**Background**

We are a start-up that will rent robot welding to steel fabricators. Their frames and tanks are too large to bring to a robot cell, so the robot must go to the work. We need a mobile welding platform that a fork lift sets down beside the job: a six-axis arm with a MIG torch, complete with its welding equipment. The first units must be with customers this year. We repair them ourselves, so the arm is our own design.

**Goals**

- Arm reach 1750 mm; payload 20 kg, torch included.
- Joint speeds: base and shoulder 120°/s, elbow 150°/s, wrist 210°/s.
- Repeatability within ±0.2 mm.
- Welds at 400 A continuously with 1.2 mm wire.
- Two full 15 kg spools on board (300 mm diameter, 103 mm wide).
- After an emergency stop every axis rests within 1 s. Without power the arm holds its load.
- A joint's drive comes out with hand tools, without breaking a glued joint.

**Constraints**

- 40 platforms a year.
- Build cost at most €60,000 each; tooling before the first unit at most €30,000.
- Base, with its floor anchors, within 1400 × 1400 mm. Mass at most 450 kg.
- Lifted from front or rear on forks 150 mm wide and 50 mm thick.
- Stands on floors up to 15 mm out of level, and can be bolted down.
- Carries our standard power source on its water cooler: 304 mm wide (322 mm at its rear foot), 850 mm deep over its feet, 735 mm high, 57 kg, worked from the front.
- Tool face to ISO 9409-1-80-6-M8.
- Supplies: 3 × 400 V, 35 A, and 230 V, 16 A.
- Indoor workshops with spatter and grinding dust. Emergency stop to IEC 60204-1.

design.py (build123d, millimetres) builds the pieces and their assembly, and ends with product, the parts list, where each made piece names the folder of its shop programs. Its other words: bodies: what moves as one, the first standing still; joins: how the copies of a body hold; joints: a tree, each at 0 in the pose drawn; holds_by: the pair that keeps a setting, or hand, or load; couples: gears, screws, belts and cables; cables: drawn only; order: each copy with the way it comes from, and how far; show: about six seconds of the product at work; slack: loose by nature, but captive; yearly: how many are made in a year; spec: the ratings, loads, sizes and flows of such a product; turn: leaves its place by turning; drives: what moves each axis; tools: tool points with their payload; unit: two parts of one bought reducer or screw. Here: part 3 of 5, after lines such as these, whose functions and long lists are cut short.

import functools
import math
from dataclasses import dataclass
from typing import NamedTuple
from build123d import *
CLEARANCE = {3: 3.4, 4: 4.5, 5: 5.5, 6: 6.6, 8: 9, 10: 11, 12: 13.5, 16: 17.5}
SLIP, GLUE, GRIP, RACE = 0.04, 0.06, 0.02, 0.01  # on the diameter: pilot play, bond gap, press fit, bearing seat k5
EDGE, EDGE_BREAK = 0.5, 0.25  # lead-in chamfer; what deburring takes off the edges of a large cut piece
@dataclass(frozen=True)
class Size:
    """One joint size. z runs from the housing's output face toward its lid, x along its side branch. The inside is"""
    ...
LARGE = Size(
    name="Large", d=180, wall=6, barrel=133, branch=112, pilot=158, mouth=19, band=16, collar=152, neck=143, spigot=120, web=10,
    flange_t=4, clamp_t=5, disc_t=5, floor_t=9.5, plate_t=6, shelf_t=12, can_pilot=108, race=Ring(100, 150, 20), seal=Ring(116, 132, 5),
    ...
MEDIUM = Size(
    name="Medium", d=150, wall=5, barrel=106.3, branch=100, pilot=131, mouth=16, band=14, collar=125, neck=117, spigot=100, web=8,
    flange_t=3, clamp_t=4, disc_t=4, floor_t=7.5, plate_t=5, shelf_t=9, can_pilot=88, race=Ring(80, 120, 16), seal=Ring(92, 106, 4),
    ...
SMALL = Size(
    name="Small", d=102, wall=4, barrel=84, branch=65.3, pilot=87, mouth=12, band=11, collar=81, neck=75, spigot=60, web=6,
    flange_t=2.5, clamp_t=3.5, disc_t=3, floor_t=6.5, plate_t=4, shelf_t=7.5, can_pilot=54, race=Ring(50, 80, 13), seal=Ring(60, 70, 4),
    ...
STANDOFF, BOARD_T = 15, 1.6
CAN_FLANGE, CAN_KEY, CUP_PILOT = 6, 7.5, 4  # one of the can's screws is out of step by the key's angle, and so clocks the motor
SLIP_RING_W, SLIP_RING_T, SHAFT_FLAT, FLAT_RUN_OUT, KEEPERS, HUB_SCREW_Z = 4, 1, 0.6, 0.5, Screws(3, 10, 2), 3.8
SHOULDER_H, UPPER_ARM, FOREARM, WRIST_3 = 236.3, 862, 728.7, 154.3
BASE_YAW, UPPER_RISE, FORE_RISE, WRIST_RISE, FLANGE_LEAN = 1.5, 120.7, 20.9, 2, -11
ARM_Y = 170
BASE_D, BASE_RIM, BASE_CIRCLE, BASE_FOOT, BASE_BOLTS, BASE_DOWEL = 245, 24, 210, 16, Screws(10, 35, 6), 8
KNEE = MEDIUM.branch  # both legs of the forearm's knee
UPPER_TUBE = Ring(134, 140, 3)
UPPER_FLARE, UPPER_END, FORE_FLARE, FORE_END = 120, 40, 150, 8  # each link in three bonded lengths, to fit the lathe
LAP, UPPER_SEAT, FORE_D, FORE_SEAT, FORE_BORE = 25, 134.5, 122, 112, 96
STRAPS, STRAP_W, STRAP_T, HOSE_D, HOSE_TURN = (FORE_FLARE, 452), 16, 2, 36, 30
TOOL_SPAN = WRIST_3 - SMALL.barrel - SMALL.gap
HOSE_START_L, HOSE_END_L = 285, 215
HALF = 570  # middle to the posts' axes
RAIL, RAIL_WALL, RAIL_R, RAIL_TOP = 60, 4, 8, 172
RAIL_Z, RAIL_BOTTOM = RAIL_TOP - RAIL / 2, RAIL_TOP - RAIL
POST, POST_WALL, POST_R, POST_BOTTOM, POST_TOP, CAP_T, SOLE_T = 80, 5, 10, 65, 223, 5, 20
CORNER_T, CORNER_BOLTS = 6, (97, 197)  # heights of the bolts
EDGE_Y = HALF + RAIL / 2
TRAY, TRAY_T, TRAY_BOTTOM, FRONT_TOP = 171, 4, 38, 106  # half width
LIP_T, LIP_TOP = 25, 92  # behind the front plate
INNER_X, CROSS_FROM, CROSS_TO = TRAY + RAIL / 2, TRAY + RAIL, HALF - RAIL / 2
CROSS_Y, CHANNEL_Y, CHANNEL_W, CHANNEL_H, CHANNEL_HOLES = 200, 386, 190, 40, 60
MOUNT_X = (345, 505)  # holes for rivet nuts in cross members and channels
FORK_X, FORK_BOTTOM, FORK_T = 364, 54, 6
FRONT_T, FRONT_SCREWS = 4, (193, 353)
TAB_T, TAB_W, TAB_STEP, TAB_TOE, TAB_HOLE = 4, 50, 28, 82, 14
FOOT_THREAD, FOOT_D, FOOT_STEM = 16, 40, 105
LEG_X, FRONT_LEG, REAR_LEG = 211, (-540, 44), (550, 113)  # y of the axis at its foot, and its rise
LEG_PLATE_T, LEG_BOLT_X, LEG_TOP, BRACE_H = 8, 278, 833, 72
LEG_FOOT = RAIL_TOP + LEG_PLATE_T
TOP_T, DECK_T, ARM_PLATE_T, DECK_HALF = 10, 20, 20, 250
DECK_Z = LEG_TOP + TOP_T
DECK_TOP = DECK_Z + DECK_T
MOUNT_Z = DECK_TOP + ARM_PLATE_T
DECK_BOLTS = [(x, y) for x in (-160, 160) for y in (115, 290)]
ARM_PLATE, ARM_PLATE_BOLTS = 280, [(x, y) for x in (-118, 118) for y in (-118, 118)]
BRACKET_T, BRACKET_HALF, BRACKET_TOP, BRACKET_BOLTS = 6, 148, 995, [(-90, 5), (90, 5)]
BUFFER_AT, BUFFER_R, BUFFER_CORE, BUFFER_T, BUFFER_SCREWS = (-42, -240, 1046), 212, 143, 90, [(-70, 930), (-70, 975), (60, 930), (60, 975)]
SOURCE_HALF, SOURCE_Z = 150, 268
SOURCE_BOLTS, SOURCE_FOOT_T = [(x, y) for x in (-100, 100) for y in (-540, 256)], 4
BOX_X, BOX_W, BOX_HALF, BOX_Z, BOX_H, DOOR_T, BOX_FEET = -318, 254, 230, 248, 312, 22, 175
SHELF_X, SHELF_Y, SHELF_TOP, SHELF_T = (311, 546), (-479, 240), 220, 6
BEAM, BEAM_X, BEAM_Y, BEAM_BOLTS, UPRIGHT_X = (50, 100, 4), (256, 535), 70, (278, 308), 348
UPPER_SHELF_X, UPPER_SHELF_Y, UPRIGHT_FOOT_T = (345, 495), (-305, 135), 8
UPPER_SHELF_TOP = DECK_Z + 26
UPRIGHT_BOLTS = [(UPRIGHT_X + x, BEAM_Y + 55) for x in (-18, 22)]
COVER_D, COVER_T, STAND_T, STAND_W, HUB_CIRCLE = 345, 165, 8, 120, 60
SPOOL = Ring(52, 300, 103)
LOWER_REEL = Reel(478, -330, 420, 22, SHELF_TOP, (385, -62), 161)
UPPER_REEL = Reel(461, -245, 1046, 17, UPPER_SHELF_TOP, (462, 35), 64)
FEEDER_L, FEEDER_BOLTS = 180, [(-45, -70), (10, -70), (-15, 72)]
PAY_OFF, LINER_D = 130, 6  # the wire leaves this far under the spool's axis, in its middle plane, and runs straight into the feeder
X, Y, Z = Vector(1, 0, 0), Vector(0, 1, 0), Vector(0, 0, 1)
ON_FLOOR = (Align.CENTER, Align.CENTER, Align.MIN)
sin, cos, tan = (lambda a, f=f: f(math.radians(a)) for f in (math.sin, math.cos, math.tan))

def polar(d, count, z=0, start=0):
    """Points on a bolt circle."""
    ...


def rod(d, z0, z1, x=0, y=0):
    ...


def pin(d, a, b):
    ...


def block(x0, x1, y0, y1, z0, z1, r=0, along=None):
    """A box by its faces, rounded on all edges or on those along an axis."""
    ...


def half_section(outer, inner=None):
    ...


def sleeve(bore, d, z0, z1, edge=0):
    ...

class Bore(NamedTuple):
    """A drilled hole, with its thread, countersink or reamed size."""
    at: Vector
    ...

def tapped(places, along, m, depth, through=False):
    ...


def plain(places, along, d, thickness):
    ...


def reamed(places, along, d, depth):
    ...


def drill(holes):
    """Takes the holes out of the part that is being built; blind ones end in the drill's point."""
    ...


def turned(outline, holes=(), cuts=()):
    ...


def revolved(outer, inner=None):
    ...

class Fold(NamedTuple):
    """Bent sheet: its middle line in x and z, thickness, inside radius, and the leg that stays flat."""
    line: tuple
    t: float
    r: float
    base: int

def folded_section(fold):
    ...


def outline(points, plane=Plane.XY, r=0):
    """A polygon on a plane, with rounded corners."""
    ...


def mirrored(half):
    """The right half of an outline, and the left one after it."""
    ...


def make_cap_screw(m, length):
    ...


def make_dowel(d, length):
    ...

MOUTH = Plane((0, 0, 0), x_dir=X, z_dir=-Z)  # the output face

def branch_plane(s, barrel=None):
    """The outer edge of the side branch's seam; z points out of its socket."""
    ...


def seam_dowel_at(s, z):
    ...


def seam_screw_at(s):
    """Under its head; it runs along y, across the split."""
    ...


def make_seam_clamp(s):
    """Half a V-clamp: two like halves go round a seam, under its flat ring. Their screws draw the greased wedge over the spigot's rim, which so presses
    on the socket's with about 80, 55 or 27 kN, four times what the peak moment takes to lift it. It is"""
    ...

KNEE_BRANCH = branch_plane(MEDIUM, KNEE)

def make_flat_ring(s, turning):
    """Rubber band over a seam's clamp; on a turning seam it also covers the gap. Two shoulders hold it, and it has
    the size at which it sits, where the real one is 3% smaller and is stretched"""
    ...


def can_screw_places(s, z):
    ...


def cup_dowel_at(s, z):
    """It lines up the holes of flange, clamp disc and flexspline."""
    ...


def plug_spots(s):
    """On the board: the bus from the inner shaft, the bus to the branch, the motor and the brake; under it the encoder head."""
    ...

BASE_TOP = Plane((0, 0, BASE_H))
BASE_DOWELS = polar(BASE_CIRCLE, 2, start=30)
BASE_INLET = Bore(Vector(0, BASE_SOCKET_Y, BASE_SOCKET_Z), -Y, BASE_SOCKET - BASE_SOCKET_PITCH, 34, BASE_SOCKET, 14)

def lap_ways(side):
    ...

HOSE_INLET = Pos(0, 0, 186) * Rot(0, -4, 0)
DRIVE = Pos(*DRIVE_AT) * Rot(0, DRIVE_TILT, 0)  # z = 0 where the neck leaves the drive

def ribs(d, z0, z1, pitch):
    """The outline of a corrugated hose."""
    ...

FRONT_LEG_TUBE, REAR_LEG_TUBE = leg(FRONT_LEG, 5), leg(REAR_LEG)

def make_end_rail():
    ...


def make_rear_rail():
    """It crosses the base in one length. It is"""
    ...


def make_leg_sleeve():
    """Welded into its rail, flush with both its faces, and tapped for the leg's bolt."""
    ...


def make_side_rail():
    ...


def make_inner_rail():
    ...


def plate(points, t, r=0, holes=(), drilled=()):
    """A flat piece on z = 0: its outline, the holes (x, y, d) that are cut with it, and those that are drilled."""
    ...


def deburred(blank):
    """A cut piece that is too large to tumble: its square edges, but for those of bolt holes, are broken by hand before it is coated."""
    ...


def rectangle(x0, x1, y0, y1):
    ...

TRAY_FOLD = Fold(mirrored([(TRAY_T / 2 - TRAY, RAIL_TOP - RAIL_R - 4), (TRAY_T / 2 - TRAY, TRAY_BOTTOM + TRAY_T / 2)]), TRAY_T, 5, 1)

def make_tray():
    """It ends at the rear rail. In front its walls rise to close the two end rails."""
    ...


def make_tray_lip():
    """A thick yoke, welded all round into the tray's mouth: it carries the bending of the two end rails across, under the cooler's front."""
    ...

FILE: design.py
def make_foot():
    """It levels by 20 with its thread fully in the sole."""
    with BuildPart() as foot:
        revolve(half_section([(FOOT_D, 0, 1), (FOOT_D, 5), (22, 20), (22, 24), (FOOT_THREAD, 24), (FOOT_THREAD, FOOT_STEM, 1)]), Axis.Z)
        with BuildSketch(Plane.XY.offset(24)):
            RegularPolygon(9.5, 6, major_radius=False)
        extrude(amount=8)
    return foot.part


TAB_FOLD = Fold(((-22, POST_BOTTOM - TAB_T / 2), (TAB_STEP, POST_BOTTOM - TAB_T / 2), (TAB_STEP, TAB_T / 2), (TAB_TOE, TAB_T / 2)), TAB_T, 4, 0)


def make_anchor_tab():
    with BuildPart() as tab:
        extrude(folded_section(TAB_FOLD), TAB_W / 2, both=True)
        fillet(tab.edges().filter_by(Axis.Z).group_by(Axis.X)[-1], 6)
        add([rod(CLEARANCE[FOOT_THREAD], 10, POST_BOTTOM), rod(TAB_HOLE, 0, TAB_T, TAB_TOE - 20)], mode=Mode.SUBTRACT)
    return tab.part


# ================================================================ the A-frame and the deck
def make_leg_plate():
    """y = 0 on the end rail's axis, rising toward the middle of the base."""
    return plate([(TRAY + 2, -28), (376, -28), (376, 60), (352, 86), (TRAY + 2, 86)], LEG_PLATE_T, 4, [(LEG_BOLT_X, 0, CLEARANCE[10])])


TOP_THREADS = tapped([(x, y, TOP_T) for x, y in DECK_BOLTS], -Z, 10, TOP_T, through=True)


def make_top_plate():
    return plate(rectangle(-DECK_HALF, DECK_HALF, 84, 318), TOP_T, 6, drilled=TOP_THREADS)


def make_brace():
    """Between the front legs, arched over the power source."""
    half = LEG_X - RAIL / 2
    with BuildPart() as brace:
        with BuildSketch():
            with BuildLine():
                Polyline((-half, 0), (-half, BRACE_H), (half, BRACE_H), (half, 0))
                ThreePointArc((half, 0), (0, 10), (-half, 0))
            make_face()
        extrude(amount=FORK_T)
    return brace.part


DECK_THREADS = (tapped([(x, ARM_Y + y, DECK_T) for x, y in ARM_PLATE_BOLTS], -Z, 12, DECK_T, through=True)
                + tapped([(x, y, DECK_T) for x, y in BRACKET_BOLTS], -Z, 10, DECK_T, through=True))
DECK_HOLES = [h for places, m in ((DECK_BOLTS, 10), ([(x, BEAM_Y) for x in BEAM_BOLTS], 8)) for h in plain([(x, y, DECK_T) for x, y in places], -Z, CLEARANCE[m], DECK_T)]


def make_deck():
    """With a tongue on the right, which holds the beam of the upper shelf."""
    points = [(-DECK_HALF, 25), (-140, 25), (-125, -20), (125, -20), (140, 25), (328, 25), (328, 115), (DECK_HALF, 115), (DECK_HALF, 330), (-DECK_HALF, 330)]
    return plate(points, DECK_T, 10, drilled=DECK_THREADS + DECK_HOLES)


ARM_PLATE_HOLES = (tapped(polar(BASE_CIRCLE, BASE_BOLTS.count, ARM_PLATE_T), -Z, BASE_BOLTS.m, ARM_PLATE_T, through=True)
                   + plain([(x, y, ARM_PLATE_T) for x, y in ARM_PLATE_BOLTS], -Z, CLEARANCE[12], ARM_PLATE_T)
                   + reamed([p + Z * ARM_PLATE_T for p in BASE_DOWELS], -Z, BASE_DOWEL - GRIP, 11))


def make_arm_plate():
    return plate(rectangle(-ARM_PLATE / 2, ARM_PLATE / 2, -ARM_PLATE / 2, ARM_PLATE / 2), ARM_PLATE_T, 14, drilled=ARM_PLATE_HOLES)


BRACKET_FOLD = Fold(((BUFFER_AT[1] + BRACKET_T / 2, BRACKET_TOP), (BUFFER_AT[1] + BRACKET_T / 2, DECK_TOP + BRACKET_T / 2), (24, DECK_TOP + BRACKET_T / 2)), BRACKET_T, 9, 1)


def make_buffer_bracket():
    """x runs from front to rear, y to the left."""
    with BuildPart() as bracket:
        extrude(folded_section(BRACKET_FOLD), BRACKET_HALF, both=True)
        fillet(bracket.edges().filter_by(Axis.X).group_by(Axis.Z)[-1], 10)
        add([rod(CLEARANCE[10], DECK_TOP, DECK_TOP + BRACKET_T, y, -x) for x, y in BRACKET_BOLTS], mode=Mode.SUBTRACT)
        add([pin(CLEARANCE[6], (BUFFER_AT[1], -x, z), (BUFFER_AT[1] + BRACKET_T, -x, z)) for x, z in BUFFER_SCREWS], mode=Mode.SUBTRACT)
        add(pin(16, (BUFFER_AT[1], -128, 905), (BUFFER_AT[1] + BRACKET_T, -128, 905)), mode=Mode.SUBTRACT)
    return bracket.part


# ================================================================ brackets, shelves and stands
BOX_FOLD = Fold(((BOX_FEET - 42, BOX_Z - 2), (BOX_FEET, BOX_Z - 2), (BOX_FEET, RAIL_TOP + 2), (CROSS_Y + 18, RAIL_TOP + 2)), 4, 4, 0)
BOX_MID, BOX_SCREW_Y = -sum(MOUNT_X) / 2, BOX_FEET - 26


def make_box_bracket():
    """A Z with a window; x points away from the middle of the base."""
    pitch = (MOUNT_X[1] - MOUNT_X[0]) / 2
    with BuildPart() as bracket:
        extrude(folded_section(BOX_FOLD), 112, both=True)
        add(block(BOX_FEET - 5, BOX_FEET + 5, -98, 98, RAIL_TOP + 16, BOX_Z - 16, 6, Axis.X), mode=Mode.SUBTRACT)
        for y in (-pitch, pitch):
            add([rod(CLEARANCE[8], RAIL_TOP, RAIL_TOP + BOX_FOLD.t, CROSS_Y, y), rod(CLEARANCE[6], BOX_Z - BOX_FOLD.t, BOX_Z, BOX_SCREW_Y, y)], mode=Mode.SUBTRACT)
    return bracket.part


def reel_frame(reel):
    """z along the spool's axis, x up the stand."""
    return Plane((reel.x, reel.y, reel.z), x_dir=(-sin(reel.tilt), 0, cos(reel.tilt)), z_dir=(cos(reel.tilt), 0, sin(reel.tilt)))


HUB_Z = -COVER_T / 2 - 10  # the face of the stand, along the spool's axis
HUB_SCREWS = polar(HUB_CIRCLE, 3, HUB_Z)


def stand_fold(reel):
    top = reel_frame(reel).from_local_coords((55, 0, HUB_Z - STAND_T / 2))
    z = reel.floor + STAND_T / 2
    x = top.X + (top.Z - z) * tan(reel.tilt)
    return Fold(((x - 62, z), (x, z), (top.X, top.Z)), STAND_T, 10, 0)


def stand_bolts(reel):
    return [(round(stand_fold(reel).line[0][0] + 13), reel.y + y) for y in (-40, 40)]


def stand_threads(reel):
    return tapped([(x, y, reel.floor) for x, y in stand_bolts(reel)], Z, 8, STAND_T, through=True)


def make_stand(reel):
    with BuildPart() as stand:
        extrude(Pos(0, reel.y, 0) * folded_section(stand_fold(reel)), STAND_W / 2, both=True)
        drill(stand_threads(reel))
        add([reel_frame(reel) * rod(CLEARANCE[8], HUB_Z - STAND_T, HUB_Z, p.X, p.Y) for p in HUB_SCREWS], mode=Mode.SUBTRACT)
    return stand.part


def feeder_bolts(reel):
    return [(reel.feeder[0] + x, reel.feeder[1] + y) for x, y in FEEDER_BOLTS]


SHELF_BOLTS = [(x, y) for x in MOUNT_X for y in (-CHANNEL_Y - CHANNEL_HOLES, -CROSS_Y, CROSS_Y)]


def shelf_fold(start, end, top, foot):
    """A shelf with both ends bent down."""
    half = SHELF_T / 2
    return Fold([(start + half, foot), (start + half, top - half), (end - half, top - half), (end - half, foot)], SHELF_T, 6, 1)


SHELF_FOLD = shelf_fold(*SHELF_Y, SHELF_TOP, SHELF_TOP - 30)
SHELF_THREADS = tapped([(y, -x, SHELF_TOP) for x, y in UPRIGHT_BOLTS], -Z, 6, SHELF_T, through=True)

def make_lower_shelf():
    """x runs from front to rear, y to the left."""
    with BuildPart() as shelf:
        extrude(Pos(0, -SHELF_X[1], 0) * folded_section(SHELF_FOLD), SHELF_X[1] - SHELF_X[0], dir=Y)
        for places, d in ((SHELF_BOLTS + stand_bolts(LOWER_REEL), CLEARANCE[8]), (feeder_bolts(LOWER_REEL), CLEARANCE[6]), ([(500, -394)], 30)):
            add([rod(d, SHELF_TOP - SHELF_T, SHELF_TOP, y, -x) for x, y in places], mode=Mode.SUBTRACT)
        drill(SHELF_THREADS)
    return shelf.part


def spacer_outline():
    return sleeve(CLEARANCE[8], 25, 0, SHELF_TOP - SHELF_T - RAIL_TOP, EDGE)


def make_spacer():
    return turned(spacer_outline())


def make_upright_foot():
    return plate(rectangle(UPRIGHT_X - 35, UPRIGHT_X + 38, BEAM_Y - 35, BEAM_Y + 72), UPRIGHT_FOOT_T, 5, [(x, y, CLEARANCE[6]) for x, y in UPRIGHT_BOLTS])


UPPER_SHELF_FOLD = shelf_fold(*UPPER_SHELF_X, UPPER_SHELF_TOP, DECK_Z)
UPPER_SHELF_HOLES = [hole for places, m in ((feeder_bolts(UPPER_REEL), 6), (stand_bolts(UPPER_REEL), 8)) for hole in plain([(x, y, UPPER_SHELF_TOP) for x, y in places], -Z, CLEARANCE[m], SHELF_T)]


def make_upper_shelf():
    with BuildPart() as shelf:
        extrude(Pos(0, UPPER_SHELF_Y[0], 0) * folded_section(UPPER_SHELF_FOLD), UPPER_SHELF_Y[1] - UPPER_SHELF_Y[0], dir=Y)
        drill(UPPER_SHELF_HOLES)
    return shelf.part


# ================================================================ bought units: power source on its cooler
COOLER_Z, SOURCE_FRONT, SOURCE_REAR = TRAY_BOTTOM + TRAY_T, -400, 190
BEZEL = ((SOURCE_Z + 2, 149, 124, -468), (480, 150, 128, -478), (556, 152, 126, -505), (578, 150, 122, -505), (724, 133, 122, -453), (755, 128, 119, -440))  # z, half widths, front
DISPLAY = Plane((0, -505, 578), x_dir=X, z_dir=(0, -146, 52))
FILLER = Plane((0, -503, 204), x_dir=X, z_dir=(0, -1, 0.2))
SOCKET_Y, HANDLE_T, FLAP_HINGE, FLAP_KNUCKLE, FLAP_T = -466, SOURCE_FRONT - BEZEL[-1][3], (-420, 768), (62, 76), 2
BROW = Plane((0, -508, 165), x_dir=X, z_dir=(0, -77, 12))  # the cooler's front over its crease


def front_plane(y):
    """x and z of the product, looked at from the front."""
    return Plane.XZ.offset(-y)


def lofted_front(rows):
    return Solid.make_loft([outline(mirrored([(wide, SOURCE_FRONT), (wide, y + 34), (narrow, y)]), Plane.XY.offset(z)).outer_wire() for z, wide, narrow, y in rows], ruled=True)


def arched(half, straight, ends, middle, plane):
    """A panel with one straight edge and one arched."""
    with BuildSketch(plane, mode=Mode.PRIVATE) as panel:
        with BuildLine():
            Polyline((-half, ends), (-half, straight), (half, straight), (half, ends))
            ThreePointArc((half, ends), (0, middle), (-half, ends))
        make_face()
    return panel.sketch


def handle_arch():
    top, _, half, _ = BEZEL[-1]
    return arched(half, top - 5, top, top + 16, front_plane(SOURCE_FRONT))


def hinge_knuckles(start, end):
    return [pin(13, (side * start, *FLAP_HINGE), (side * end, *FLAP_HINGE)) for side in (-1, 1)]


def make_source_case():
    section = mirrored([(SOURCE_HALF - 2, SOURCE_Z), (SOURCE_HALF - 2, 600), (124, 738)])
    with BuildPart() as case:
        extrude(outline(section, front_plane(SOURCE_REAR), 8), SOURCE_REAR - SOURCE_FRONT)
        extrude(outline(mirrored([(144, SOURCE_Z + 4), (144, 600), (121, 734)]), front_plane(SOURCE_REAR - 3)), SOURCE_REAR - SOURCE_FRONT - 6, mode=Mode.SUBTRACT)
        with BuildSketch(front_plane(SOURCE_REAR + 46)):  # the rear frame, with its arched handle
            with BuildLine():
                Polyline((-128, 752), (-SOURCE_HALF, 600), (-SOURCE_HALF, SOURCE_Z), (SOURCE_HALF, SOURCE_Z), (SOURCE_HALF, 600), (128, 752))
                ThreePointArc((128, 752), (0, 768), (-128, 752))
            make_face()
        extrude(amount=46)
        add([block(-110, 110, SOURCE_REAR - 3, SOURCE_REAR + 46, z, z + 12) for z in range(296, 480, 22)], mode=Mode.SUBTRACT)
        add(pin(166, (0, SOURCE_FRONT, 365), (0, SOURCE_FRONT + 3, 365)), mode=Mode.SUBTRACT)
        add(pin(24, (0, SOURCE_FRONT, 752), (0, SOURCE_REAR + 1, 752)))
    return case.part


def make_source_front():
    """The front frame: arched handle, display recess, socket recess, nine louvres with forked ends, and two feet."""
    with BuildPart() as front:
        add(lofted_front(BEZEL))
        extrude(handle_arch(), HANDLE_T)
        add(hinge_knuckles(FLAP_KNUCKLE[1], 106) + [block(x - 14, x + 14, -464, -444, SOURCE_Z - 4, SOURCE_Z + 2) for x in (-100, 100)])
        extrude(arched(116, 3, 152, 162, DISPLAY.offset(-8)), 17, mode=Mode.SUBTRACT)
        extrude(arched(119, 549, 490, 481, front_plane(SOCKET_Y + 4)), 60, mode=Mode.SUBTRACT)
        for z in range(280, 470, 22):
            slot = mirrored([(68, z), (116, z + 9), (116, z + 12), (68, z + 14)])
            fork = [[(side * 78, z - 3), (side * 117, z - 7), (side * 117, z + 4)] for side in (-1, 1)]
            add([Solid.extrude(outline(points, front_plane(-450)), (0, -40, 0)) for points in (slot, *fork)], mode=Mode.SUBTRACT)
    return front.part


def make_display_panel():
    with BuildPart() as panel:
        extrude(arched(115, 4, 151, 161, DISPLAY.offset(-8)), 5)
        add([DISPLAY * block(x0, x1, y0, y1, -4, h, 2, Axis.Z) for x0, x1, y0, y1, h in ((-96, -58, 26, 44, 3), (80, 104, 37, 50, -1), (80, 104, 20, 33, -1))])
    return panel.part


def make_display_frame():
    with BuildPart() as frame:
        add(DISPLAY * block(-114, 114, 58, 149, -3, 0, 3, Axis.Z))
        add(DISPLAY * block(-78, 78, 60, 147, -3, 0), mode=Mode.SUBTRACT)
    return frame.part


def make_screen():
    with BuildPart() as screen:
        add(DISPLAY * block(-78, 78, 60, 147, -3, -0.5))
    return screen.part


def make_display_flap():
    """Clear; it lies over screen and handle, with a notch for the dial. It is drawn shut on its hinge"""
    low, (y, z) = DISPLAY.from_local_coords((0, 57)), FLAP_HINGE
    inside = [(low.Y, low.Z), *((front, height) for height, _, _, front in BEZEL[-2:]), (BEZEL[-1][3], z + 4)]
    with BuildPart() as flap:
        extrude(outline([*inside, *((front - FLAP_T, height) for front, height in reversed(inside))], Plane.YZ), 114, both=True)
        extrude(arched(114, 600, 757, z + 4, front_plane(y)), 100, mode=Mode.INTERSECT)
        extrude(outline(mirrored([(38, 54), (26, 66)]), DISPLAY), 5, both=True, mode=Mode.SUBTRACT)
        add(hinge_knuckles(*FLAP_KNUCKLE) + [block(x, x + 14, inside[-1][0] - FLAP_T, y, z - 5, z + 1) for x in (-FLAP_KNUCKLE[1], FLAP_KNUCKLE[0])])
        extrude(handle_arch(), HANDLE_T, mode=Mode.SUBTRACT)
    return flap.part


def make_dial():
    return turned(([(42, 0), (40, 10, 2), (30, 10), (28, 18, 2)],))


def make_socket_panel():
    """With the mains switch and the welding current's socket."""
    with BuildPart() as panel:
        extrude(arched(118, 548, 491, 482, front_plane(SOCKET_Y + 4)), 4)
        add([pin(30, (-76, SOCKET_Y, 522), (-76, SOCKET_Y - 8, 522)), block(-80, -72, SOCKET_Y - 20, SOCKET_Y - 8, 506, 538, 2), pin(20, (-12, SOCKET_Y, 515), (-12, SOCKET_Y - 10, 515))])
    return panel.part


def make_current_socket():
    with BuildPart() as socket:
        with BuildSketch():
            RegularPolygon(13.5, 6, major_radius=False, rotation=30)
        extrude(amount=6)
        revolve(half_section([(25, 6), (25, 9, 1)]), Axis.Z)
        revolve(half_section([(13, 2), (13, 8), (15, 9)]), Axis.Z, mode=Mode.SUBTRACT)
    return socket.part


def make_transformer():
    """Transformer and output choke."""
    with BuildPart() as coils:
        add([block(-70, 70, -120, -40, SOURCE_Z + 4, 420, 6), pin(110, (0, -150, 350), (0, -10, 350)), block(-55, 55, -45, 150, SOURCE_Z + 4, 290), pin(100, (0, 50, 335), (0, 140, 335))])
    return coils.part


def make_inverter():
    """The transistor stage on its finned sink, with the fan behind the louvres and the control board above."""
    with BuildPart() as inverter:
        add(block(-90, 90, -350, -170, SOURCE_Z + 4, 470))
        add([block(x, x + 10, -350, -170, SOURCE_Z + 14, 450) for x in range(-80, 80, 15)], mode=Mode.SUBTRACT)
        add([pin(170, (0, -392, 365), (0, -350, 365)), block(-110, 110, -340, 120, 470, 474)])
        add([rod(45, 474, 560, x, y) for x in (-60, 0, 60) for y in (-280, -220)])
    return inverter.part


def make_cooler_case():
    """It is lowered into the tray with its front foot against the lip, and bolted down from above through both feet."""
    rows = ((COOLER_Z, 146, 122, -492), (165, 148, 124, -508), (242, 148, 126, -496), (SOURCE_Z, 148, 140, -470))
    with BuildPart() as case:
        add([lofted_front(rows), block(-146, 146, SOURCE_FRONT, SOURCE_REAR + 46, COOLER_Z, SOURCE_Z, 8, Axis.Y)])
        add(block(-142, 142, SOURCE_FRONT + 40, SOURCE_REAR - 60, COOLER_Z + 4, SOURCE_Z - 4), mode=Mode.SUBTRACT)
        add([FILLER * rod(46, -8, 20), block(-5, 5, -520, -488, 60, 160), block(-120, 120, -490, -440, SOURCE_Z - 4, SOURCE_Z)], mode=Mode.SUBTRACT)
        extrude(outline(mirrored([(106, 7), (116, 72)]), BROW, 3), -1.5, mode=Mode.SUBTRACT)
        add([block(-110, 110, SOURCE_REAR - 60, SOURCE_REAR + 46, z, z + 12) for z in range(70, 240, 22)], mode=Mode.SUBTRACT)
        add([block(-half, half, y0, y1, COOLER_Z, COOLER_Z + SOURCE_FOOT_T) for half, y0, y1 in ((120, LIP_T - EDGE_Y, -480), (TRAY - TRAY_T - TRAY_FOLD.r - 1, SOURCE_REAR + 30, SOURCE_REAR + 84))])
        add([rod(CLEARANCE[8] + 1, COOLER_Z, COOLER_Z + SOURCE_FOOT_T, x, y) for x, y in SOURCE_BOLTS], mode=Mode.SUBTRACT)
    return case.part


def make_filler_cap():
    with BuildPart() as cap:
        add(FILLER * rod(46, -8, 2))
        with BuildSketch(FILLER.offset(2)):
            Ellipse(27, 35)
        extrude(amount=14)
        fillet(cap.faces().sort_by(Axis(FILLER.origin, FILLER.z_dir))[-1].edges(), 5)
        add([FILLER * block(-14, 14, y, y + 6, 15, 19, 1.5) for y in (-14, 8)] + [FILLER * block(x, x + 4, 30, 43, 2, 10, 1.5, Axis.X) for x in (-7, 3)])
    return cap.part


def make_sight_glass():
    with BuildPart() as glass:
        add(block(-5, 5, -493, -488, 60, 160))
    return glass.part


def make_coolant_tank():
    with BuildPart() as tank:
        add(block(-125, 125, SOURCE_FRONT + 42, -210, COOLER_Z + 4, 230, 14))
    return tank.part


def make_coolant_pump():
    """Pump, radiator and fan."""
    with BuildPart() as pump:
        add([pin(90, (0, -190, 100), (0, -20, 100)), block(-40, 40, -170, 90, COOLER_Z + 4, 60), block(-125, 125, 70, 120, COOLER_Z + 4, 250), pin(170, (0, 30, 155), (0, 70, 155))])
    return pump.part


# ================================================================ bought units: control box and pendant
BOX_LEFT, BOX_TOP = BOX_X - BOX_W, BOX_Z + BOX_H
BOX_THREADS = [(-x, side * BOX_SCREW_Y, BOX_Z) for x in MOUNT_X for side in (-1, 1)]
VENT = (-497, -333, 400, 553)


def make_control_box():
    with BuildPart() as box:
        add(block(BOX_LEFT + DOOR_T + 3, BOX_X, -BOX_HALF, BOX_HALF, BOX_Z, BOX_TOP, 4, Axis.X))
        add(block(BOX_LEFT, BOX_X - 2, 2 - BOX_HALF, BOX_HALF - 2, BOX_Z + 10, BOX_TOP - 2), mode=Mode.SUBTRACT)
        add(pin(110, (-415, -BOX_HALF, 476), (-415, 2 - BOX_HALF, 476)), mode=Mode.SUBTRACT)
        add([rod(6, BOX_Z, BOX_Z + 9.5, x, y) for x, y, _ in BOX_THREADS], mode=Mode.SUBTRACT)
    return box.part


def make_box_door():
    """With the hook for the pendant. Its hinges and lock are left out"""
    with BuildPart() as door:
        add(block(BOX_LEFT, BOX_LEFT + DOOR_T, -BOX_HALF - 1, BOX_HALF + 1, BOX_Z + 3, BOX_TOP - 3, 4, Axis.X))
        add(block(BOX_LEFT + DOOR_T, BOX_LEFT + DOOR_T + 3, 8 - BOX_HALF, BOX_HALF - 8, BOX_Z + 4, BOX_Z + 10))
        add(block(BOX_LEFT + 2, BOX_LEFT + DOOR_T, 3 - BOX_HALF, BOX_HALF - 3, BOX_Z + 12, BOX_TOP - 6), mode=Mode.SUBTRACT)
        add(block(BOX_LEFT - 19, BOX_LEFT, -40, 40, 480, 530, 4, Axis.X))
    return door.part


def make_box_vent():
    """Eight slots in a sunk field, and a notch for the finger that takes it off."""
    x0, x1, z0, z1 = VENT
    with BuildPart() as vent:
        add(block(x0, x1, -BOX_HALF - 12, -BOX_HALF, z0, z1, 5, Axis.Y))
        add(block(x0 + 10, x1 - 10, -BOX_HALF - 10, -BOX_HALF, z0 + 10, z1 - 10), mode=Mode.SUBTRACT)
        add([block(x0 + 18, x1 - 20, -BOX_HALF - 12, -BOX_HALF, z, z + 6) for z in (z0 + 22 + 13.5 * k for k in range(8))], mode=Mode.SUBTRACT)
        add(block(x0 + 14, x1 - 16, -BOX_HALF - 12, -BOX_HALF - 11, z0 + 16, z1 - 22), mode=Mode.SUBTRACT)
        add(pin(90, ((x0 + x1) / 2, -BOX_HALF - 12, z1 + 37), ((x0 + x1) / 2, -BOX_HALF - 7, z1 + 37)), mode=Mode.SUBTRACT)
    return vent.part


def make_box_stud():
    return turned(([(10, 0), (10, 2), (7, 2), (7, 9, 1)],))


def make_vent_filter():
    """The filter mat, seen between the vent's slats."""
    x0, x1, z0, z1 = VENT
    with BuildPart() as mat:
        add(block(x0 + 10, x1 - 10, -BOX_HALF - 10, -BOX_HALF, z0 + 10, z1 - 10))
    return mat.part


def make_box_handle():
    with BuildPart() as handle:
        add(block(-447, -421, -75, 75, BOX_TOP, BOX_TOP + 56, 14, Axis.X))
        add(block(-447, -421, -52, 52, BOX_TOP - 20, BOX_TOP + 36, 10, Axis.X), mode=Mode.SUBTRACT)
    return handle.part


def make_box_supply():
    """The 48 V and 24 V supplies, with the braking resistor."""
    with BuildPart() as supply:
        add([block(BOX_X - 70, BOX_X - 2, -190, 110, BOX_Z + 10, 380, 3), block(BOX_X - 60, BOX_X - 2, 105, 200, BOX_Z + 10, 340, 3)])
    return supply.part


def make_box_computer():
    """Computer and safety board, with the rows of terminals."""
    with BuildPart() as boards:
        add(block(BOX_X - 30, BOX_X - 2, -140, 200, 400, 540, 2))
        add([block(BOX_X - 50, BOX_X - 30, y, y + 22, 410, 470) for y in range(-120, 190, 30)])
    return boards.part


def make_stop_relay():
    """Two channels: one pair of contacts opens at once, the other after a second. It is"""
    with BuildPart() as relay:
        add(block(BOX_X - 116, BOX_X - 2, -190, -145, 420, 520, 2))
    return relay.part


def make_box_capacitor():
    """Keeps computer, stop relay and stop lines alive for that second if the mains fail. It is"""
    with BuildPart() as store:
        add(block(BOX_X - 200, BOX_X - 80, 140, 204, BOX_Z + 10, BOX_Z + 134, 2))
    return store.part


def make_box_fan():
    with BuildPart() as fan:
        add(block(-475, -355, 2 - BOX_HALF, 27 - BOX_HALF, 416, 536, 6, Axis.Y))
        add(pin(112, (-415, 2 - BOX_HALF, 476), (-415, 22 - BOX_HALF, 476)) - pin(44, (-415, 2 - BOX_HALF, 476), (-415, 22 - BOX_HALF, 476)), mode=Mode.SUBTRACT)
    return fan.part


PENDANT_X = BOX_LEFT - 19


def make_pendant():
    with BuildPart() as pendant:
        extrude(outline([(PENDANT_X, 275), (PENDANT_X - 46, 275), (PENDANT_X - 58, 500), (PENDANT_X - 28, 562), (PENDANT_X, 562)], Plane.XZ), 116, both=True)
        fillet(pendant.edges(), 13)
        with BuildSketch(front_plane(-116)):  # the dimples of its grip
            with Locations((PENDANT_X - 24, 420)), GridLocations(11, 16, 2, 12):
                Circle(3)
        extrude(amount=-1, mode=Mode.SUBTRACT)
    return pendant.part


PENDANT_FACE = Plane((PENDANT_X - 52, 0, 387.5), x_dir=-Y, z_dir=(-225, 0, -12))


def make_pendant_screen():
    with BuildPart() as screen:
        add(PENDANT_FACE * block(-92, 92, -90, 95, 0, 1, 4, Axis.Z))
    return screen.part


def make_stop_button():
    return turned(([(20, 0), (20, 6), (32, 6), (32, 13, 3)],))


def make_cable_plug():
    """The round plug at the end of the coiled blue cable."""
    with BuildPart() as plug:
        revolve(half_section([(50, 0, 2), (50, 30), (62, 30, 2), (62, 58, 2), (40, 58), (24, 80)]), Axis.Z)
    return plug.part


# ================================================================ bought units: spools, feeders and the wire buffer
def make_spool_cover(outer, skirt=False):
    """Half of a spool's cover, with its grip ribs; z is the spool's axis and x points up. The outer half is stepped, and the inner one has the catches."""
    h, d, front = COVER_T / 2, COVER_D, 1 if outer else -1
    if outer:
        shell, hollow = [(d - 12, h - 32), (d - 29, h - 24), (d - 45, h - 8), (d - 65, h)], [(d - 18, h - 34), (d - 35, h - 26), (d - 51, h - 10), (d - 68, h - 3)]
    else:
        shell, hollow = [(d - 14, h - 22), (d - 50, h - 4, 0, -22), (150, h - 4), (135, h)], [(d - 20, h - 23), (d - 52, h - 7, 0, -20)]
    grips = [front * ((30 if skirt else 68) + (5 if outer else 7) * k) for k in range(-2, 3)]
    with BuildPart() as cover:
        revolve(half_section([(d + 5, 0), (d + 5, 5), (d, 5), *shell]), Axis.Z)
        if skirt:
            extrude(outline([(-40, -150), (-40, 150), (-150, 150), (-166, 120), (-166, -120), (-150, -150)], r=8), h - (34 if outer else 26))
        add([Rot(0, 0, angle) * block(d / 2 - 12, d / 2 + (2 if outer else 0.5), -2, 2, 6, 44 if outer else 58) for angle in grips])
        if not outer:
            add([Rot(0, 0, angle) * block(d / 2 - 8, d / 2 + 6, -6, 6, 7, 34, 2, Axis.Y) for angle in (grips[0], grips[-1])])
        if skirt and not outer:  # the arched bead round its scallop, and the notch in its skirt
            arch = pin(200, (0, 0, -55), (0, -d, -55)) - pin(192, (0, 0, -55), (0, -d, -55))
            add(arch & revolved([(d + 4, 5), (d - 10, h - 22)]))
            add(block(-138, -126, -151, -147, 8, 44), mode=Mode.SUBTRACT)
        add(pin(LINER_D + 0.4, (-PAY_OFF, 0, 0), (-PAY_OFF, -front * d, 0)), mode=Mode.SUBTRACT)
        revolve(half_section([(d - 6, 0), *hollow]), Axis.Z, mode=Mode.SUBTRACT)
        if not outer:
            add(rod(SPOOL.bore - 0.5, 0, h), mode=Mode.SUBTRACT)
    return cover.part


def make_spool_hub():
    """With its drag brake and nut."""
    h, w = COVER_T / 2, SPOOL.width / 2
    rows = [(90, HUB_Z), (90, -h), (SPOOL.bore - 0.5, -h), (SPOOL.bore - 0.5, 7 - h), (84, 7 - h), (84, -w), (SPOOL.bore - 0.5, -w), (SPOOL.bore - 0.5, w), (74, w), (70, w + 16)]
    with BuildPart() as hub:
        revolve(half_section(rows), Axis.Z)
        add([rod(8, HUB_Z, HUB_Z + 9.5, p.X, p.Y) for p in HUB_SCREWS], mode=Mode.SUBTRACT)
    return hub.part


def make_spool():
    """It turns on its hub, against the drag brake, while wire is fed."""
    w = SPOOL.width / 2
    outer = [(SPOOL.d, -w), (SPOOL.d, 5 - w), (SPOOL.d - 22, 5 - w), (SPOOL.d - 22, w - 5), (SPOOL.d, w - 5), (SPOOL.d, w)]
    return turned((outer, [(SPOOL.bore, -w), (SPOOL.bore, w)]))


def wire_line(reel, y):
    """The wire's straight way from the spool through the feeder."""
    at = reel_frame(reel).from_local_coords((-PAY_OFF, 0, 0))
    return Vector(at.X, y, at.Z)


def feeder_wire(reel):
    """x and z of the wire in the feeder."""
    at = wire_line(reel, 0)
    return at.X - reel.feeder[0], at.Z - reel.floor


def make_feeder_case(reel):
    """With the round cover and two screw heads on its front, and a grip in its flap."""
    (x, z), half = feeder_wire(reel), FEEDER_L / 2
    side = [(-68, 0), (reel.reach, 0), *([(reel.reach, z + 55)] if reel.reach > 64 else []), (64, 190), (-6, 270), (-96, 220), (-68, 150)]
    with BuildPart() as case:
        extrude(outline(side, Plane.XZ, 8), half, both=True)
        add([block(-60, right, 6 - half, half - 6, 12, top) for right, top in ((56, 185), (reel.reach - 7, z + 46))], mode=Mode.SUBTRACT)
        add([pin(14, (x, end * half, z), (x, end * (half + 6), z)) for end in (-1, 1)])
        add([pin(d, (at, -half, height), (at, -half - t, height)) for d, t, at, height in ((40, 2, 14, 119), (26, 3, 14, 119), (8, 2.5, -34, 116), (8, 2.5, -28, 82))])
        extrude(outline([(-72, 196), (-8, 224), (-13, 236), (-77, 208)], front_plane(-half), 3), -4, mode=Mode.SUBTRACT)
        add(pin(LINER_D + 0.4, (x, -FEEDER_L, z), (x, FEEDER_L, z)), mode=Mode.SUBTRACT)
        add([rod(6, 0, 11, x, y) for x, y in FEEDER_BOLTS], mode=Mode.SUBTRACT)
    return case.part


def make_feeder_lid():
    """The red frame of the feeder's flap."""
    with BuildPart() as lid:
        extrude(outline([(-70, 152), (30, 194), (24, 212), (-77, 170)], front_plane(-FEEDER_L / 2), 3), 5)
    return lid.part


def make_feeder_drive(reel):
    """Gear motor and four rolls."""
    x, z = feeder_wire(reel)
    with BuildPart() as drive:
        add([block(x - 22, x - 10, -70, 70, 12, z + 45), pin(60, (x - 90, 0, 50), (x - 22, 0, 50))])
        add([pin(36, (x - 10, y, z + dz), (x + 8, y, z + dz)) for y in (-30, 30) for dz in (-18.5, 18.5)])
    return drive.part


BUFFER_LEFT, BUFFER_UP = -64, 66  # the two end faces, from the middle of the bend
BUFFER_HEADS = ((43, 30), (-28, -39))


def quadrant(r):
    """The buffer's outline out to the radius r."""
    with BuildSketch(Plane.XZ) as shape:
        with BuildLine():
            Polyline((0, -r), (BUFFER_LEFT, -r), (BUFFER_LEFT, -46), (42, 50), (42, BUFFER_UP), (r, BUFFER_UP), (r, 0))
            RadiusArc((r, 0), (0, -r), r)
        make_face()
    return shape.sketch


def make_buffer_body():
    """y = 0 at its back. Its raised panel has a bevelled rim."""
    with BuildPart() as body:
        extrude(quadrant(BUFFER_R - 6), 30)
        extrude(quadrant(BUFFER_CORE), BUFFER_T - 8)
        with BuildSketch(front_plane(8 - BUFFER_T)) as panel:
            with BuildLine():
                Polyline((34, -128), (-48, -40), (44, 44), (128, -36))
                RadiusArc((128, -36), (34, -128), 133)
            make_face()
            fillet(panel.vertices(), 12)
        extrude(amount=8, taper=35)
        add([pin(15, (x, -BUFFER_T, z), (x, 14 - BUFFER_T, z)) for x, z in BUFFER_HEADS], mode=Mode.SUBTRACT)
        drill([Bore(Vector(x - BUFFER_AT[0], 0, z - BUFFER_AT[2]), -Y, 6, 12) for x, z in BUFFER_SCREWS])
    return body.part


def make_buffer_window():
    """The clear cover over the wire's loop, with its ribs, the knuckles of its two hinges, and its catch."""
    with BuildPart() as window:
        extrude(Pos(0, -30, 0) * (quadrant(BUFFER_R) - quadrant(BUFFER_CORE)), BUFFER_T - 36)
        extrude(Pos(0, -30, 0) * (quadrant(BUFFER_R - 3) - quadrant(BUFFER_CORE + 3)), BUFFER_T - 39, mode=Mode.SUBTRACT)
        add([Rot(0, angle, 0) * block(BUFFER_CORE + 2, BUFFER_R - 2, 8 - BUFFER_T, 20 - BUFFER_T, -1, 1) for angle in range(0, 91, 10)])
        add([pin(11, (a[0], 2 - BUFFER_T, a[1]), (b[0], 2 - BUFFER_T, b[1])) for a, b in (((130, 55), (147, 38)), ((-55, -130), (-38, -147)))])
        add(Rot(0, 45, 0) * (block(BUFFER_CORE + 16, BUFFER_R - 2, 4 - BUFFER_T, 7 - BUFFER_T, -44, 44) - block(BUFFER_CORE + 18, BUFFER_R - 10, -BUFFER_T, 0, -42, 42)))
        add(Rot(0, 45, 0) * block(BUFFER_R - 6, BUFFER_R + 10, 4 - BUFFER_T, 12 - BUFFER_T, -40, 40, 2))
    return window.part


def make_buffer_lever():
    """The sensor's lever, which follows the liner's bow."""
    with BuildPart() as lever:
        with BuildSketch(front_plane(-30)):
            with BuildLine():
                RadiusArc((178, 0), (0, -178), 178)
                offset(amount=4, side=Side.BOTH)
            make_face()
        extrude(amount=20)
    return lever.part


BUFFER_OUT, BUFFER_IN, LINER_IN = (171, -45), (-45, -73), (-45, -166)  # hose pack: x, y; hose and liner: y, z


def make_buffer_top():
    """The upper end plate, with the hose pack's coupling."""
    x, y = BUFFER_OUT
    with BuildPart() as top:
        add([block(40, BUFFER_R + 2, -BUFFER_T - 2, 0, BUFFER_UP, BUFFER_UP + 18, 3), block(38, BUFFER_R + 4, -BUFFER_T - 4, -1, BUFFER_UP + 10, BUFFER_UP + 14, 1)])
        add([rod(d, BUFFER_UP + z0, BUFFER_UP + z1, x, y) for d, z0, z1 in ((72, 18, 44), (64, 44, 66), (70, 66, 73))])
    return top.part


def make_buffer_side():
    """The left end plate, with the boot of the liner's coupling."""
    y, z = LINER_IN
    with BuildPart() as side:
        add(block(BUFFER_LEFT - 20, BUFFER_LEFT, -BUFFER_T - 2, 0, -BUFFER_R - 2, -46, 3))
        add(Solid.make_cone(32, 17, 18, Plane((BUFFER_LEFT - 20, y, z), z_dir=-X)))
    return side.part


def make_buffer_latch():
    with BuildPart() as latch:
        Box(30, 30, 12, align=ON_FLOOR)
        chamfer(latch.edges().group_by(Axis.Z)[-1], 3)
        add([block(-15, 15, -1, 1, 9, 12), rod(7, 7, 12, 0, 7)], mode=Mode.SUBTRACT)
    return latch.part


def make_buffer_head():
    """The head of a screw of the buffer's cover."""
    with BuildPart() as head:
        revolve(half_section([(10, 0), (10, 4, 1)]), Axis.Z)
        with BuildSketch(Plane.XY.offset(4)):
            RegularPolygon(2, 6, major_radius=False)
        extrude(amount=-2.5, mode=Mode.SUBTRACT)
    return head.part


def make_buffer_display():
    with BuildPart() as display:
        Box(92, 30, 3, align=ON_FLOOR)
        add(block(-41, 41, -10, 10, 2, 3), mode=Mode.SUBTRACT)
    return display.part


def make_liner_coupling():
    return turned(([(24, 0), (24, 10), (28, 10), (28, 42, 2), (22, 42), (22, 60), (26, 60), (26, 72, 2)],))


def make_hose_start():
    """The hose pack's plug and corrugated guard at the buffer."""
    with BuildPart() as start:
        revolve(half_section([(50, 0), (48, 40), (41, 42), (41, 150), (45, 152), *ribs(HOSE_D + 9, 153, HOSE_START_L, 9)], [(6, 0), (6, HOSE_START_L)]), Axis.Z)
        add(block(-2, 18, -32, -16, 55, 100, 3))
    return start.part


def make_hose_latch():
    with BuildPart() as latch:
        add(block(-1, 17, -31, -21, 100, 126, 3))
        add(block(2, 14, -29, -23, 100, 104))
    return latch.part


DROP_R, DROP_BEND = 170, 78


def drop_ring(angle):
    return Pos(0, 0, -DROP_R) * Rot(0, -angle, 0) * Pos(0, 0, DROP_R)


def make_drop_hose():
    """The corrugated guard where the connecting hose pack leaves the buffer; it starts along -x and bends down."""
    rings = [drop_ring(angle) * Wire.make_circle(d / 2, Plane.YZ) for d, angle in ribs(44, 0, DROP_BEND, 3)]
    with BuildPart() as hose:
        add(Solid.make_loft(rings, ruled=True))
    return hose.part


def make_work_clamp():
    """The screw clamp at the end of the work cable, which enters along y. It is"""
    with BuildPart() as clamp:
        extrude(outline([(-12, 0), (12, 0), (12, 40), (45, 40), (45, 130), (-25, 130), (-25, 112), (25, 112), (25, 58), (-12, 58)], r=4), 24)
        add([pin(12, (-12, 75, 12), (-12, 165, 12)), pin(8, (-45, 158, 12), (21, 158, 12))])
    return clamp.part


STUD_FOOT, STUD_L, LUG_T = 2, 16, 1.5


def make_earth_bolt():
    """A weld stud."""
    return turned(([(13, 0), (13, STUD_FOOT), (8, STUD_FOOT), (8, STUD_L, 0.6)],))


def make_earth_lug():
    """Its barrel points along -y."""
    with BuildPart() as lug:
        add([rod(16, 0, LUG_T), block(-3, 3, -14, 0, 0, LUG_T), pin(6, (0, -12, 3), (0, -24, 3))])
        add(rod(8.4, 0, LUG_T), mode=Mode.SUBTRACT)
    return lug.part


def make_hand_plug():
    """The quick coupling and bend guard at the end of the upper feeder's liner. To change wire, it takes the lower liner's place on the buffer's coupling."""
    outer = [(18, 0), (26, 50), (26, 90), *ribs(27, 91, 140, 10), (20, 141), (20, 155), (32, 155, 2), (32, 190, 2)]
    return turned((outer, [(14, 0), (14, 140), (3, 140), (3, 170), (26.2, 170), (26.2, 190, EDGE)]))


LINER_BEND = Edge.make_three_point_arc((-320, -222, 862), (-477, -120, 765), (-522, -10, 662))


def make_liner_guard():
    """The ribbed guard round the liner, where it bends down above the control box."""
    ring = lambda d, at: Wire.make_circle(d / 2, Plane(LINER_BEND @ at, z_dir=LINER_BEND % at, x_dir=LINER_BEND.normal()))
    with BuildPart() as guard:
        add(Solid.make_loft([ring(d, min(at / 300, 1)) for d, at in ribs(22, 0, 300, 12)], ruled=True))
        add(Solid.sweep(Face(ring(14, 0)), LINER_BEND), mode=Mode.SUBTRACT)
    return guard.part


def make_coil_tie():
    """Holds the turns of the blue cable together."""
    with BuildPart() as tie:
        with BuildSketch():
            SlotOverall(59, 33)
            SlotOverall(56, 30, mode=Mode.SUBTRACT)
        extrude(amount=5)
    return tie.part


# ================================================================ where things stand
ACROSS, NEAR = Vector(cos(BASE_YAW), sin(BASE_YAW), 0), Vector(sin(BASE_YAW), -cos(BASE_YAW), 0)  # in and out of the arm's plane
UPPER_WAY, FORE_WAY, WRIST_WAY, WRIST_DOWN = (ACROSS * cos(a) + Z * sin(a) for a in (UPPER_RISE, FORE_RISE, WRIST_RISE, WRIST_RISE - 90))
TOOL_WAY = WRIST_DOWN * cos(FLANGE_LEAN) + NEAR * sin(FLANGE_LEAN)
MOUNT = Pos(0, ARM_Y, MOUNT_Z)


def frame(at, x, z):
    return Plane(at, x_dir=x, z_dir=z).location


def aim(at, z):
    return Plane(at, z_dir=z).location


def way_of(place):
    return Plane(place).z_dir


def reach(s):
    """From a joint's crossing to that of the next link's socket."""
    return s.barrel + s.gap + s.branch


SHOULDER = MOUNT.position + Z * SHOULDER_H + NEAR * reach(LARGE)
ELBOW = SHOULDER + UPPER_WAY * UPPER_ARM
KNEE_AT = frame(ELBOW - NEAR * (MEDIUM.barrel + MEDIUM.gap), FORE_WAY, -NEAR)
WRIST_1 = KNEE_AT.position - NEAR * KNEE + FORE_WAY * FOREARM
WRIST_2 = WRIST_1 + NEAR * reach(SMALL)
WRIST_CROSS = WRIST_2 + WRIST_WAY * reach(SMALL)
TOOL = frame(WRIST_CROSS + TOOL_WAY * WRIST_3, WRIST_WAY, -TOOL_WAY)


def housing_at(s, crossing, branch, lid):
    return frame(crossing - lid * s.barrel, branch, lid)


HOUSINGS = [housing_at(LARGE, MOUNT.position + Z * SHOULDER_H, NEAR, Z), housing_at(LARGE, SHOULDER, UPPER_WAY, NEAR), housing_at(MEDIUM, ELBOW, -UPPER_WAY, NEAR),
            housing_at(SMALL, WRIST_1, -FORE_WAY, -NEAR), housing_at(SMALL, WRIST_2, -NEAR, -WRIST_WAY), housing_at(SMALL, WRIST_CROSS, -WRIST_WAY, -TOOL_WAY)]
BRANCHES = [at * branch_plane(s).location for at, s in zip(HOUSINGS, (LARGE, LARGE, MEDIUM, SMALL, SMALL, SMALL))]


class Seam(NamedTuple):
    """A socket with a spigot in it, and the clamp round both; z points out of the socket."""
    size: Size
    at: Location
    body: str
    turning: bool

    @property
    def halves(self):
        return [self.at, self.at * Rot(0, 0, 180)]

    @property
    def screws(self):
        return [half * aim(seam_screw_at(self.size), Y) for half in self.halves]


SEAMS = [Seam(LARGE, MOUNT * BASE_TOP.location, "platform", True), Seam(LARGE, BRANCHES[0], "turret", True), Seam(LARGE, BRANCHES[1], "upper arm", False),
         Seam(MEDIUM, BRANCHES[2], "upper arm", False), Seam(MEDIUM, KNEE_AT * MOUTH.location, "forearm", True), Seam(MEDIUM, KNEE_AT * KNEE_BRANCH.location, "forearm", False),
         Seam(SMALL, BRANCHES[3], "forearm", False), Seam(SMALL, BRANCHES[4], "first wrist", True), Seam(SMALL, BRANCHES[5], "second wrist", True),
         Seam(SMALL, TOOL * Pos(0, 0, TOOL_SPAN), "tool", True)]
UPPER_ROOT, UPPER_TOP, FORE_ROOT, FORE_TIP, TOOL_SEAM = (SEAMS[k].at for k in (2, 3, 5, 6, 9))


class Joint(NamedTuple):
    name: str
    size: Size
    n: int  # its number among the joints of its size
    at: Location  # the housing
    seam: Seam  # where its output flange goes
    body: str  # the link that its housing belongs to
    carried: bool  # the housing turns and the output flange stands still
    speed: float
    range: tuple

    @property
    def out(self):
        return self.seam.at * Pos(0, 0, self.size.gap)

    def part(self, name):
        return f"{self.size.name} {name}-{self.n}"

    def parts(self, name, count):
        return [f"{self.size.name} {name}-{(self.n - 1) * count + k + 1}" for k in range(count)]

    def shared(self, name, count=1):
        """Copies of a piece that all three sizes share."""
        return [f"{name}-{[j.name for j in JOINTS].index(self.name) * count + k + 1}" for k in range(count)]


def travel(limit, now):
    return round(-limit - now, 1), round(limit - now, 1)


# Each joint turns 360 either way, but past 160 at the elbow the wrist meets the upper arm. In use the controller's limits also spare the frame and the hose pack.
JOINTS = [Joint("base", LARGE, 1, HOUSINGS[0], SEAMS[0], "turret", True, 120, travel(360, BASE_YAW)),
          Joint("shoulder", LARGE, 2, HOUSINGS[1], SEAMS[1], "upper arm", True, 120, travel(360, UPPER_RISE)),
          Joint("elbow", MEDIUM, 1, HOUSINGS[2], SEAMS[4], "upper arm", False, 150, travel(160, FORE_RISE - UPPER_RISE)),
          Joint("wrist 1", SMALL, 1, HOUSINGS[3], SEAMS[7], "forearm", False, 210, travel(360, FORE_RISE - WRIST_RISE)),
          Joint("wrist 2", SMALL, 2, HOUSINGS[4], SEAMS[8], "first wrist", False, 210, travel(360, FLANGE_LEAN)),
          Joint("wrist 3", SMALL, 3, HOUSINGS[5], SEAMS[9], "second wrist", False, 210, travel(360, 0))]
OVER = Rot(180, 0, 0)  # a screw that is driven from below


def in_joints(s, shape, places=(Pos(),)):
    """Copies in each housing of one size."""
    return [j.at * place * shape for j in JOINTS if j.size is s for place in places]


def on_outputs(s, shape, places=(Pos(),)):
    return [j.out * place * shape for j in JOINTS if j.size is s for place in places]


def in_all(shape, places):
    return [j.at * place * shape for j in JOINTS for place in places(j.size)]


def from_below(d, screws, z):
    return [Pos(p) * OVER for p in polar(d, screws.count, z)]


def bearings(s):
    return [Pos(0, 0, s.bearing_z), Pos(0, 0, s.rear_bearing_z)]


def posts(s, z):
    return [Pos(p) for p in polar(s.post_circle, 4, z, 45)]


def ring_screws(s):
    return in_joints(s, make_cap_screw(*s.ring_screws[:2]), from_below(s.ring_circle, s.ring_screws, s.front))


def spline_screws(s):
    return in_joints(s, make_cap_screw(*s.spline_screws[:2]), from_below(s.spline_circle, s.spline_screws, s.web_z - s.spline.width))


def cup_screws(s):
    return on_outputs(s, make_cap_screw(*s.cup_screws[:2]), from_below(s.cup_circle, s.cup_screws, s.floor_z))

def can_screws(s):
    return in_joints(s, make_cap_screw(*s.can_screws[:2]), [Pos(p) for p in can_screw_places(s, s.shelf_end + CAN_FLANGE)])


def seam_clamps(s):
    return at_each([half for seam in SEAMS if seam.size is s for half in seam.halves], make_seam_clamp(s))


def seam_screws(s):
    return at_each([place for seam in SEAMS if seam.size is s for place in seam.screws], make_cap_screw(*s.seam_screws[:2]))


def seam_pins(s):
    return [seam.at * Pos(seam_dowel_at(s, s.mate - s.rim)) * make_dowel(*s.seam_dowel) for seam in SEAMS if seam.size is s]


def on_board(j, spot):
    return j.at * Pos(*plug_spots(j.size)[spot], j.size.board_z + BOARD_T)


def bus_sockets(bus):
    """The joints and spots of all plugs of one gauge."""
    return [(j, spot) for j in JOINTS for spot in (0, 1) if j.size.buses[spot] is bus]


def cup_dowels(s):
    return on_outputs(s, make_dowel(*s.cup_dowel), [Pos(p) for p in cup_dowel_at(s, s.cup_z + 3.5 - s.cup_dowel[1])])


def hub_screw_at(j):
    return j.out * aim(((j.size.guide.bore - RACE) / 2 + 3, 0, j.size.board_z + HUB_SCREW_Z), X)


COOLED = [j for j in JOINTS if j.size is not SMALL]
SINKS = [j.at * Pos(0, -j.size.bridge, j.size.plate_top) for j in COOLED]
LAP_PINS = [at * aim(way * d / 2 + Z * (z + LAP / 2), -way) for at, d, z, side in (
    (UPPER_ROOT, UPPER_TUBE.d, UPPER_FLARE, 180), (UPPER_TOP, UPPER_TUBE.d, UPPER_END, 180), (FORE_ROOT, FORE_D - 0.2, FORE_FLARE, 0), (FORE_TIP, SMALL.d + 0.4, FORE_END, 0)) for way in lap_ways(side)]


def flat_rings(s, turning):
    ring = make_flat_ring(s, turning)
    return [seam.at * Pos(0, 0, -s.band) * ring for seam in SEAMS if seam.size is s and seam.turning == turning]


def strap_at(along):
    lift = FORE_WAY.cross(-NEAR) * cos(HOSE_TURN) + NEAR * sin(HOSE_TURN)
    return frame(FORE_ROOT.position + FORE_WAY * along, lift, FORE_WAY)


CORNERS = [(-1, -1), (1, -1), (-1, 1), (1, 1)]  # front left, front right, rear left, rear right
TAB_TURNS = (70, -112, -70, -110)
TURNED_LEFT = Rot(0, 0, 90)


def corner(sx, sy, z=0):
    return Pos(sx * HALF, sy * HALF, z)


def on_end_rail(sx, sy, z, t=0):
    """x outward and y toward the middle; a plate of thickness t is turned over at two corners."""
    return frame((0, sy * HALF, z + t * (sx == sy)), X * sx, Z * -sx * sy)


def leg_at(side, foot):
    return frame((side * LEG_X, foot[0], LEG_FOOT), (0, cos(foot[1]), sin(foot[1])), X * math.copysign(1, cos(foot[1])))


BRACE_AT = frame((leg_at(0, FRONT_LEG) * Pos(FRONT_LEG_TUBE.end - 24 - BRACE_H, RAIL / 2 - RAIL_R - FORK_T, 0)).position, X, (0, -sin(FRONT_LEG[1]), cos(FRONT_LEG[1])))
CORNER_BOLT_PLACES = [corner(sx, sy, z) * aim(way * (POST / 2 + CORNER_T), way) for sx, sy in CORNERS for way in (-X * sx, -Y * sy) for z in CORNER_BOLTS]
REELS = (LOWER_REEL, UPPER_REEL)
FEEDERS = [Pos(*reel.feeder, reel.floor) for reel in REELS]
BUFFER = Pos(*BUFFER_AT)
ON_BUFFER = lambda x, z, y, turn: BUFFER * front_plane(y).location * Pos(x, z) * Rot(0, 0, turn)
HOSE_START = BUFFER * Pos(*BUFFER_OUT, BUFFER_UP + 73)
HOSE_END = TOOL * DRIVE * HOSE_INLET
START_TIE, END_TIE = Pos(0, 0, HOSE_START_L - 40), Pos(0, 0, HOSE_END_L - 20)
LINER_COUPLING = BUFFER * aim((BUFFER_LEFT - 38, *LINER_IN), -X)
DROP_HOSE = BUFFER * Pos(BUFFER_LEFT - 20, *BUFFER_IN)
DROP_END = DROP_HOSE * drop_ring(DROP_BEND)
BASE_CONNECTOR = MOUNT * aim(BASE_INLET.at, Y)
CABLE_PLUG = aim((-425, -272, RAIL_TOP + 31), -Y)
WORK_CLAMP = Pos(45, 770, 0)
HAND_PLUG = aim((224, -375, 865), (0.1, 0, 1))
SIGNAL_SIDE = Vector(0, -0.8, -0.6)  # of the hose pack, where the yellow cable lies
HOSE_TIES = [(body, Plane(at, x_dir=way.cross(way.cross(SIGNAL_SIDE)), z_dir=way).location) for body, at, way in (
    ("platform", (72, -292, 1521), Vector(-0.75, 0, 0.66)), ("upper arm", (-265, -295, 1570), Vector(-1, 0.1, 0.03)), ("upper arm", (-576, -180, 1632), Vector(-0.4, 0.68, 0.6)))]
DROP_TIE, COIL_TIE = frame((-299, -322, 690), X * 0.98 + Z * 0.2, X * 0.2 - Z * 0.98), Pos(-333, -307, 387.5)


def upward(places, z):
    return [Pos(x, y, z) * OVER for x, y in places]


def downward(places, z):
    return [Pos(x, y, z) for x, y in places]


FRONT_SCREW_PLACES = [aim((side * x, -EDGE_Y, RAIL_Z), -Y) for side in (-1, 1) for x in FRONT_SCREWS]
BOX_BOLTS, BEAM_PLACES = [(-x, side * CROSS_Y) for side in (-1, 1) for x in MOUNT_X], [(x, BEAM_Y) for x in BEAM_BOLTS]
ON_RAILS = [*BOX_BOLTS, *SHELF_BOLTS]
LEG_BOLTS, ARM_BOLTS = [(sx * LEG_BOLT_X, sy * HALF) for sx, sy in CORNERS], [(x, ARM_Y + y) for x, y in ARM_PLATE_BOLTS]
# Earth studs, each on a pad that is masked from the coat: the frame's own
EARTHS = [("Channel-3", Pos(-460, 326, RAIL_TOP)), ("Channel-4", Pos(425, 326, RAIL_TOP)), ("Lower shelf-1", Pos(425, 190, SHELF_TOP) * Rot(0, 0, 180)),
          ("Deck-1", Pos(262, 98, DECK_TOP) * TURNED_LEFT), ("Upper shelf-1", Pos(372, 98, UPPER_SHELF_TOP) * Rot(0, 0, -90))]


def on_studs(z):
    return [at * Pos(0, 0, z) for _, at in EARTHS]


def at_each(places, shape):
    return [place * shape for place in places]


if __name__ == "__main__":
    assembly = Compound(children=[
        deburred(make_tray()),  # Tray-1
        front_plane(LIP_T - EDGE_Y).location * deburred(make_tray_lip()),  # Tray lip-1
        *at_each([Pos(side * INNER_X, 0, RAIL_Z) * TURNED_LEFT for side in (-1, 1)], make_inner_rail()),  # Inner rail
        *at_each([Pos(side * HALF, 0, RAIL_Z) * TURNED_LEFT for side in (-1, 1)], make_side_rail()),  # Side rail
        *at_each([on_end_rail(*c, RAIL_Z) for c in CORNERS[:2]], make_end_rail()),  # End rail
        Pos(0, HALF, RAIL_Z) * make_rear_rail(),  # Rear rail-1
        *at_each(downward(LEG_BOLTS, RAIL_BOTTOM), make_leg_sleeve()),  # Leg sleeve
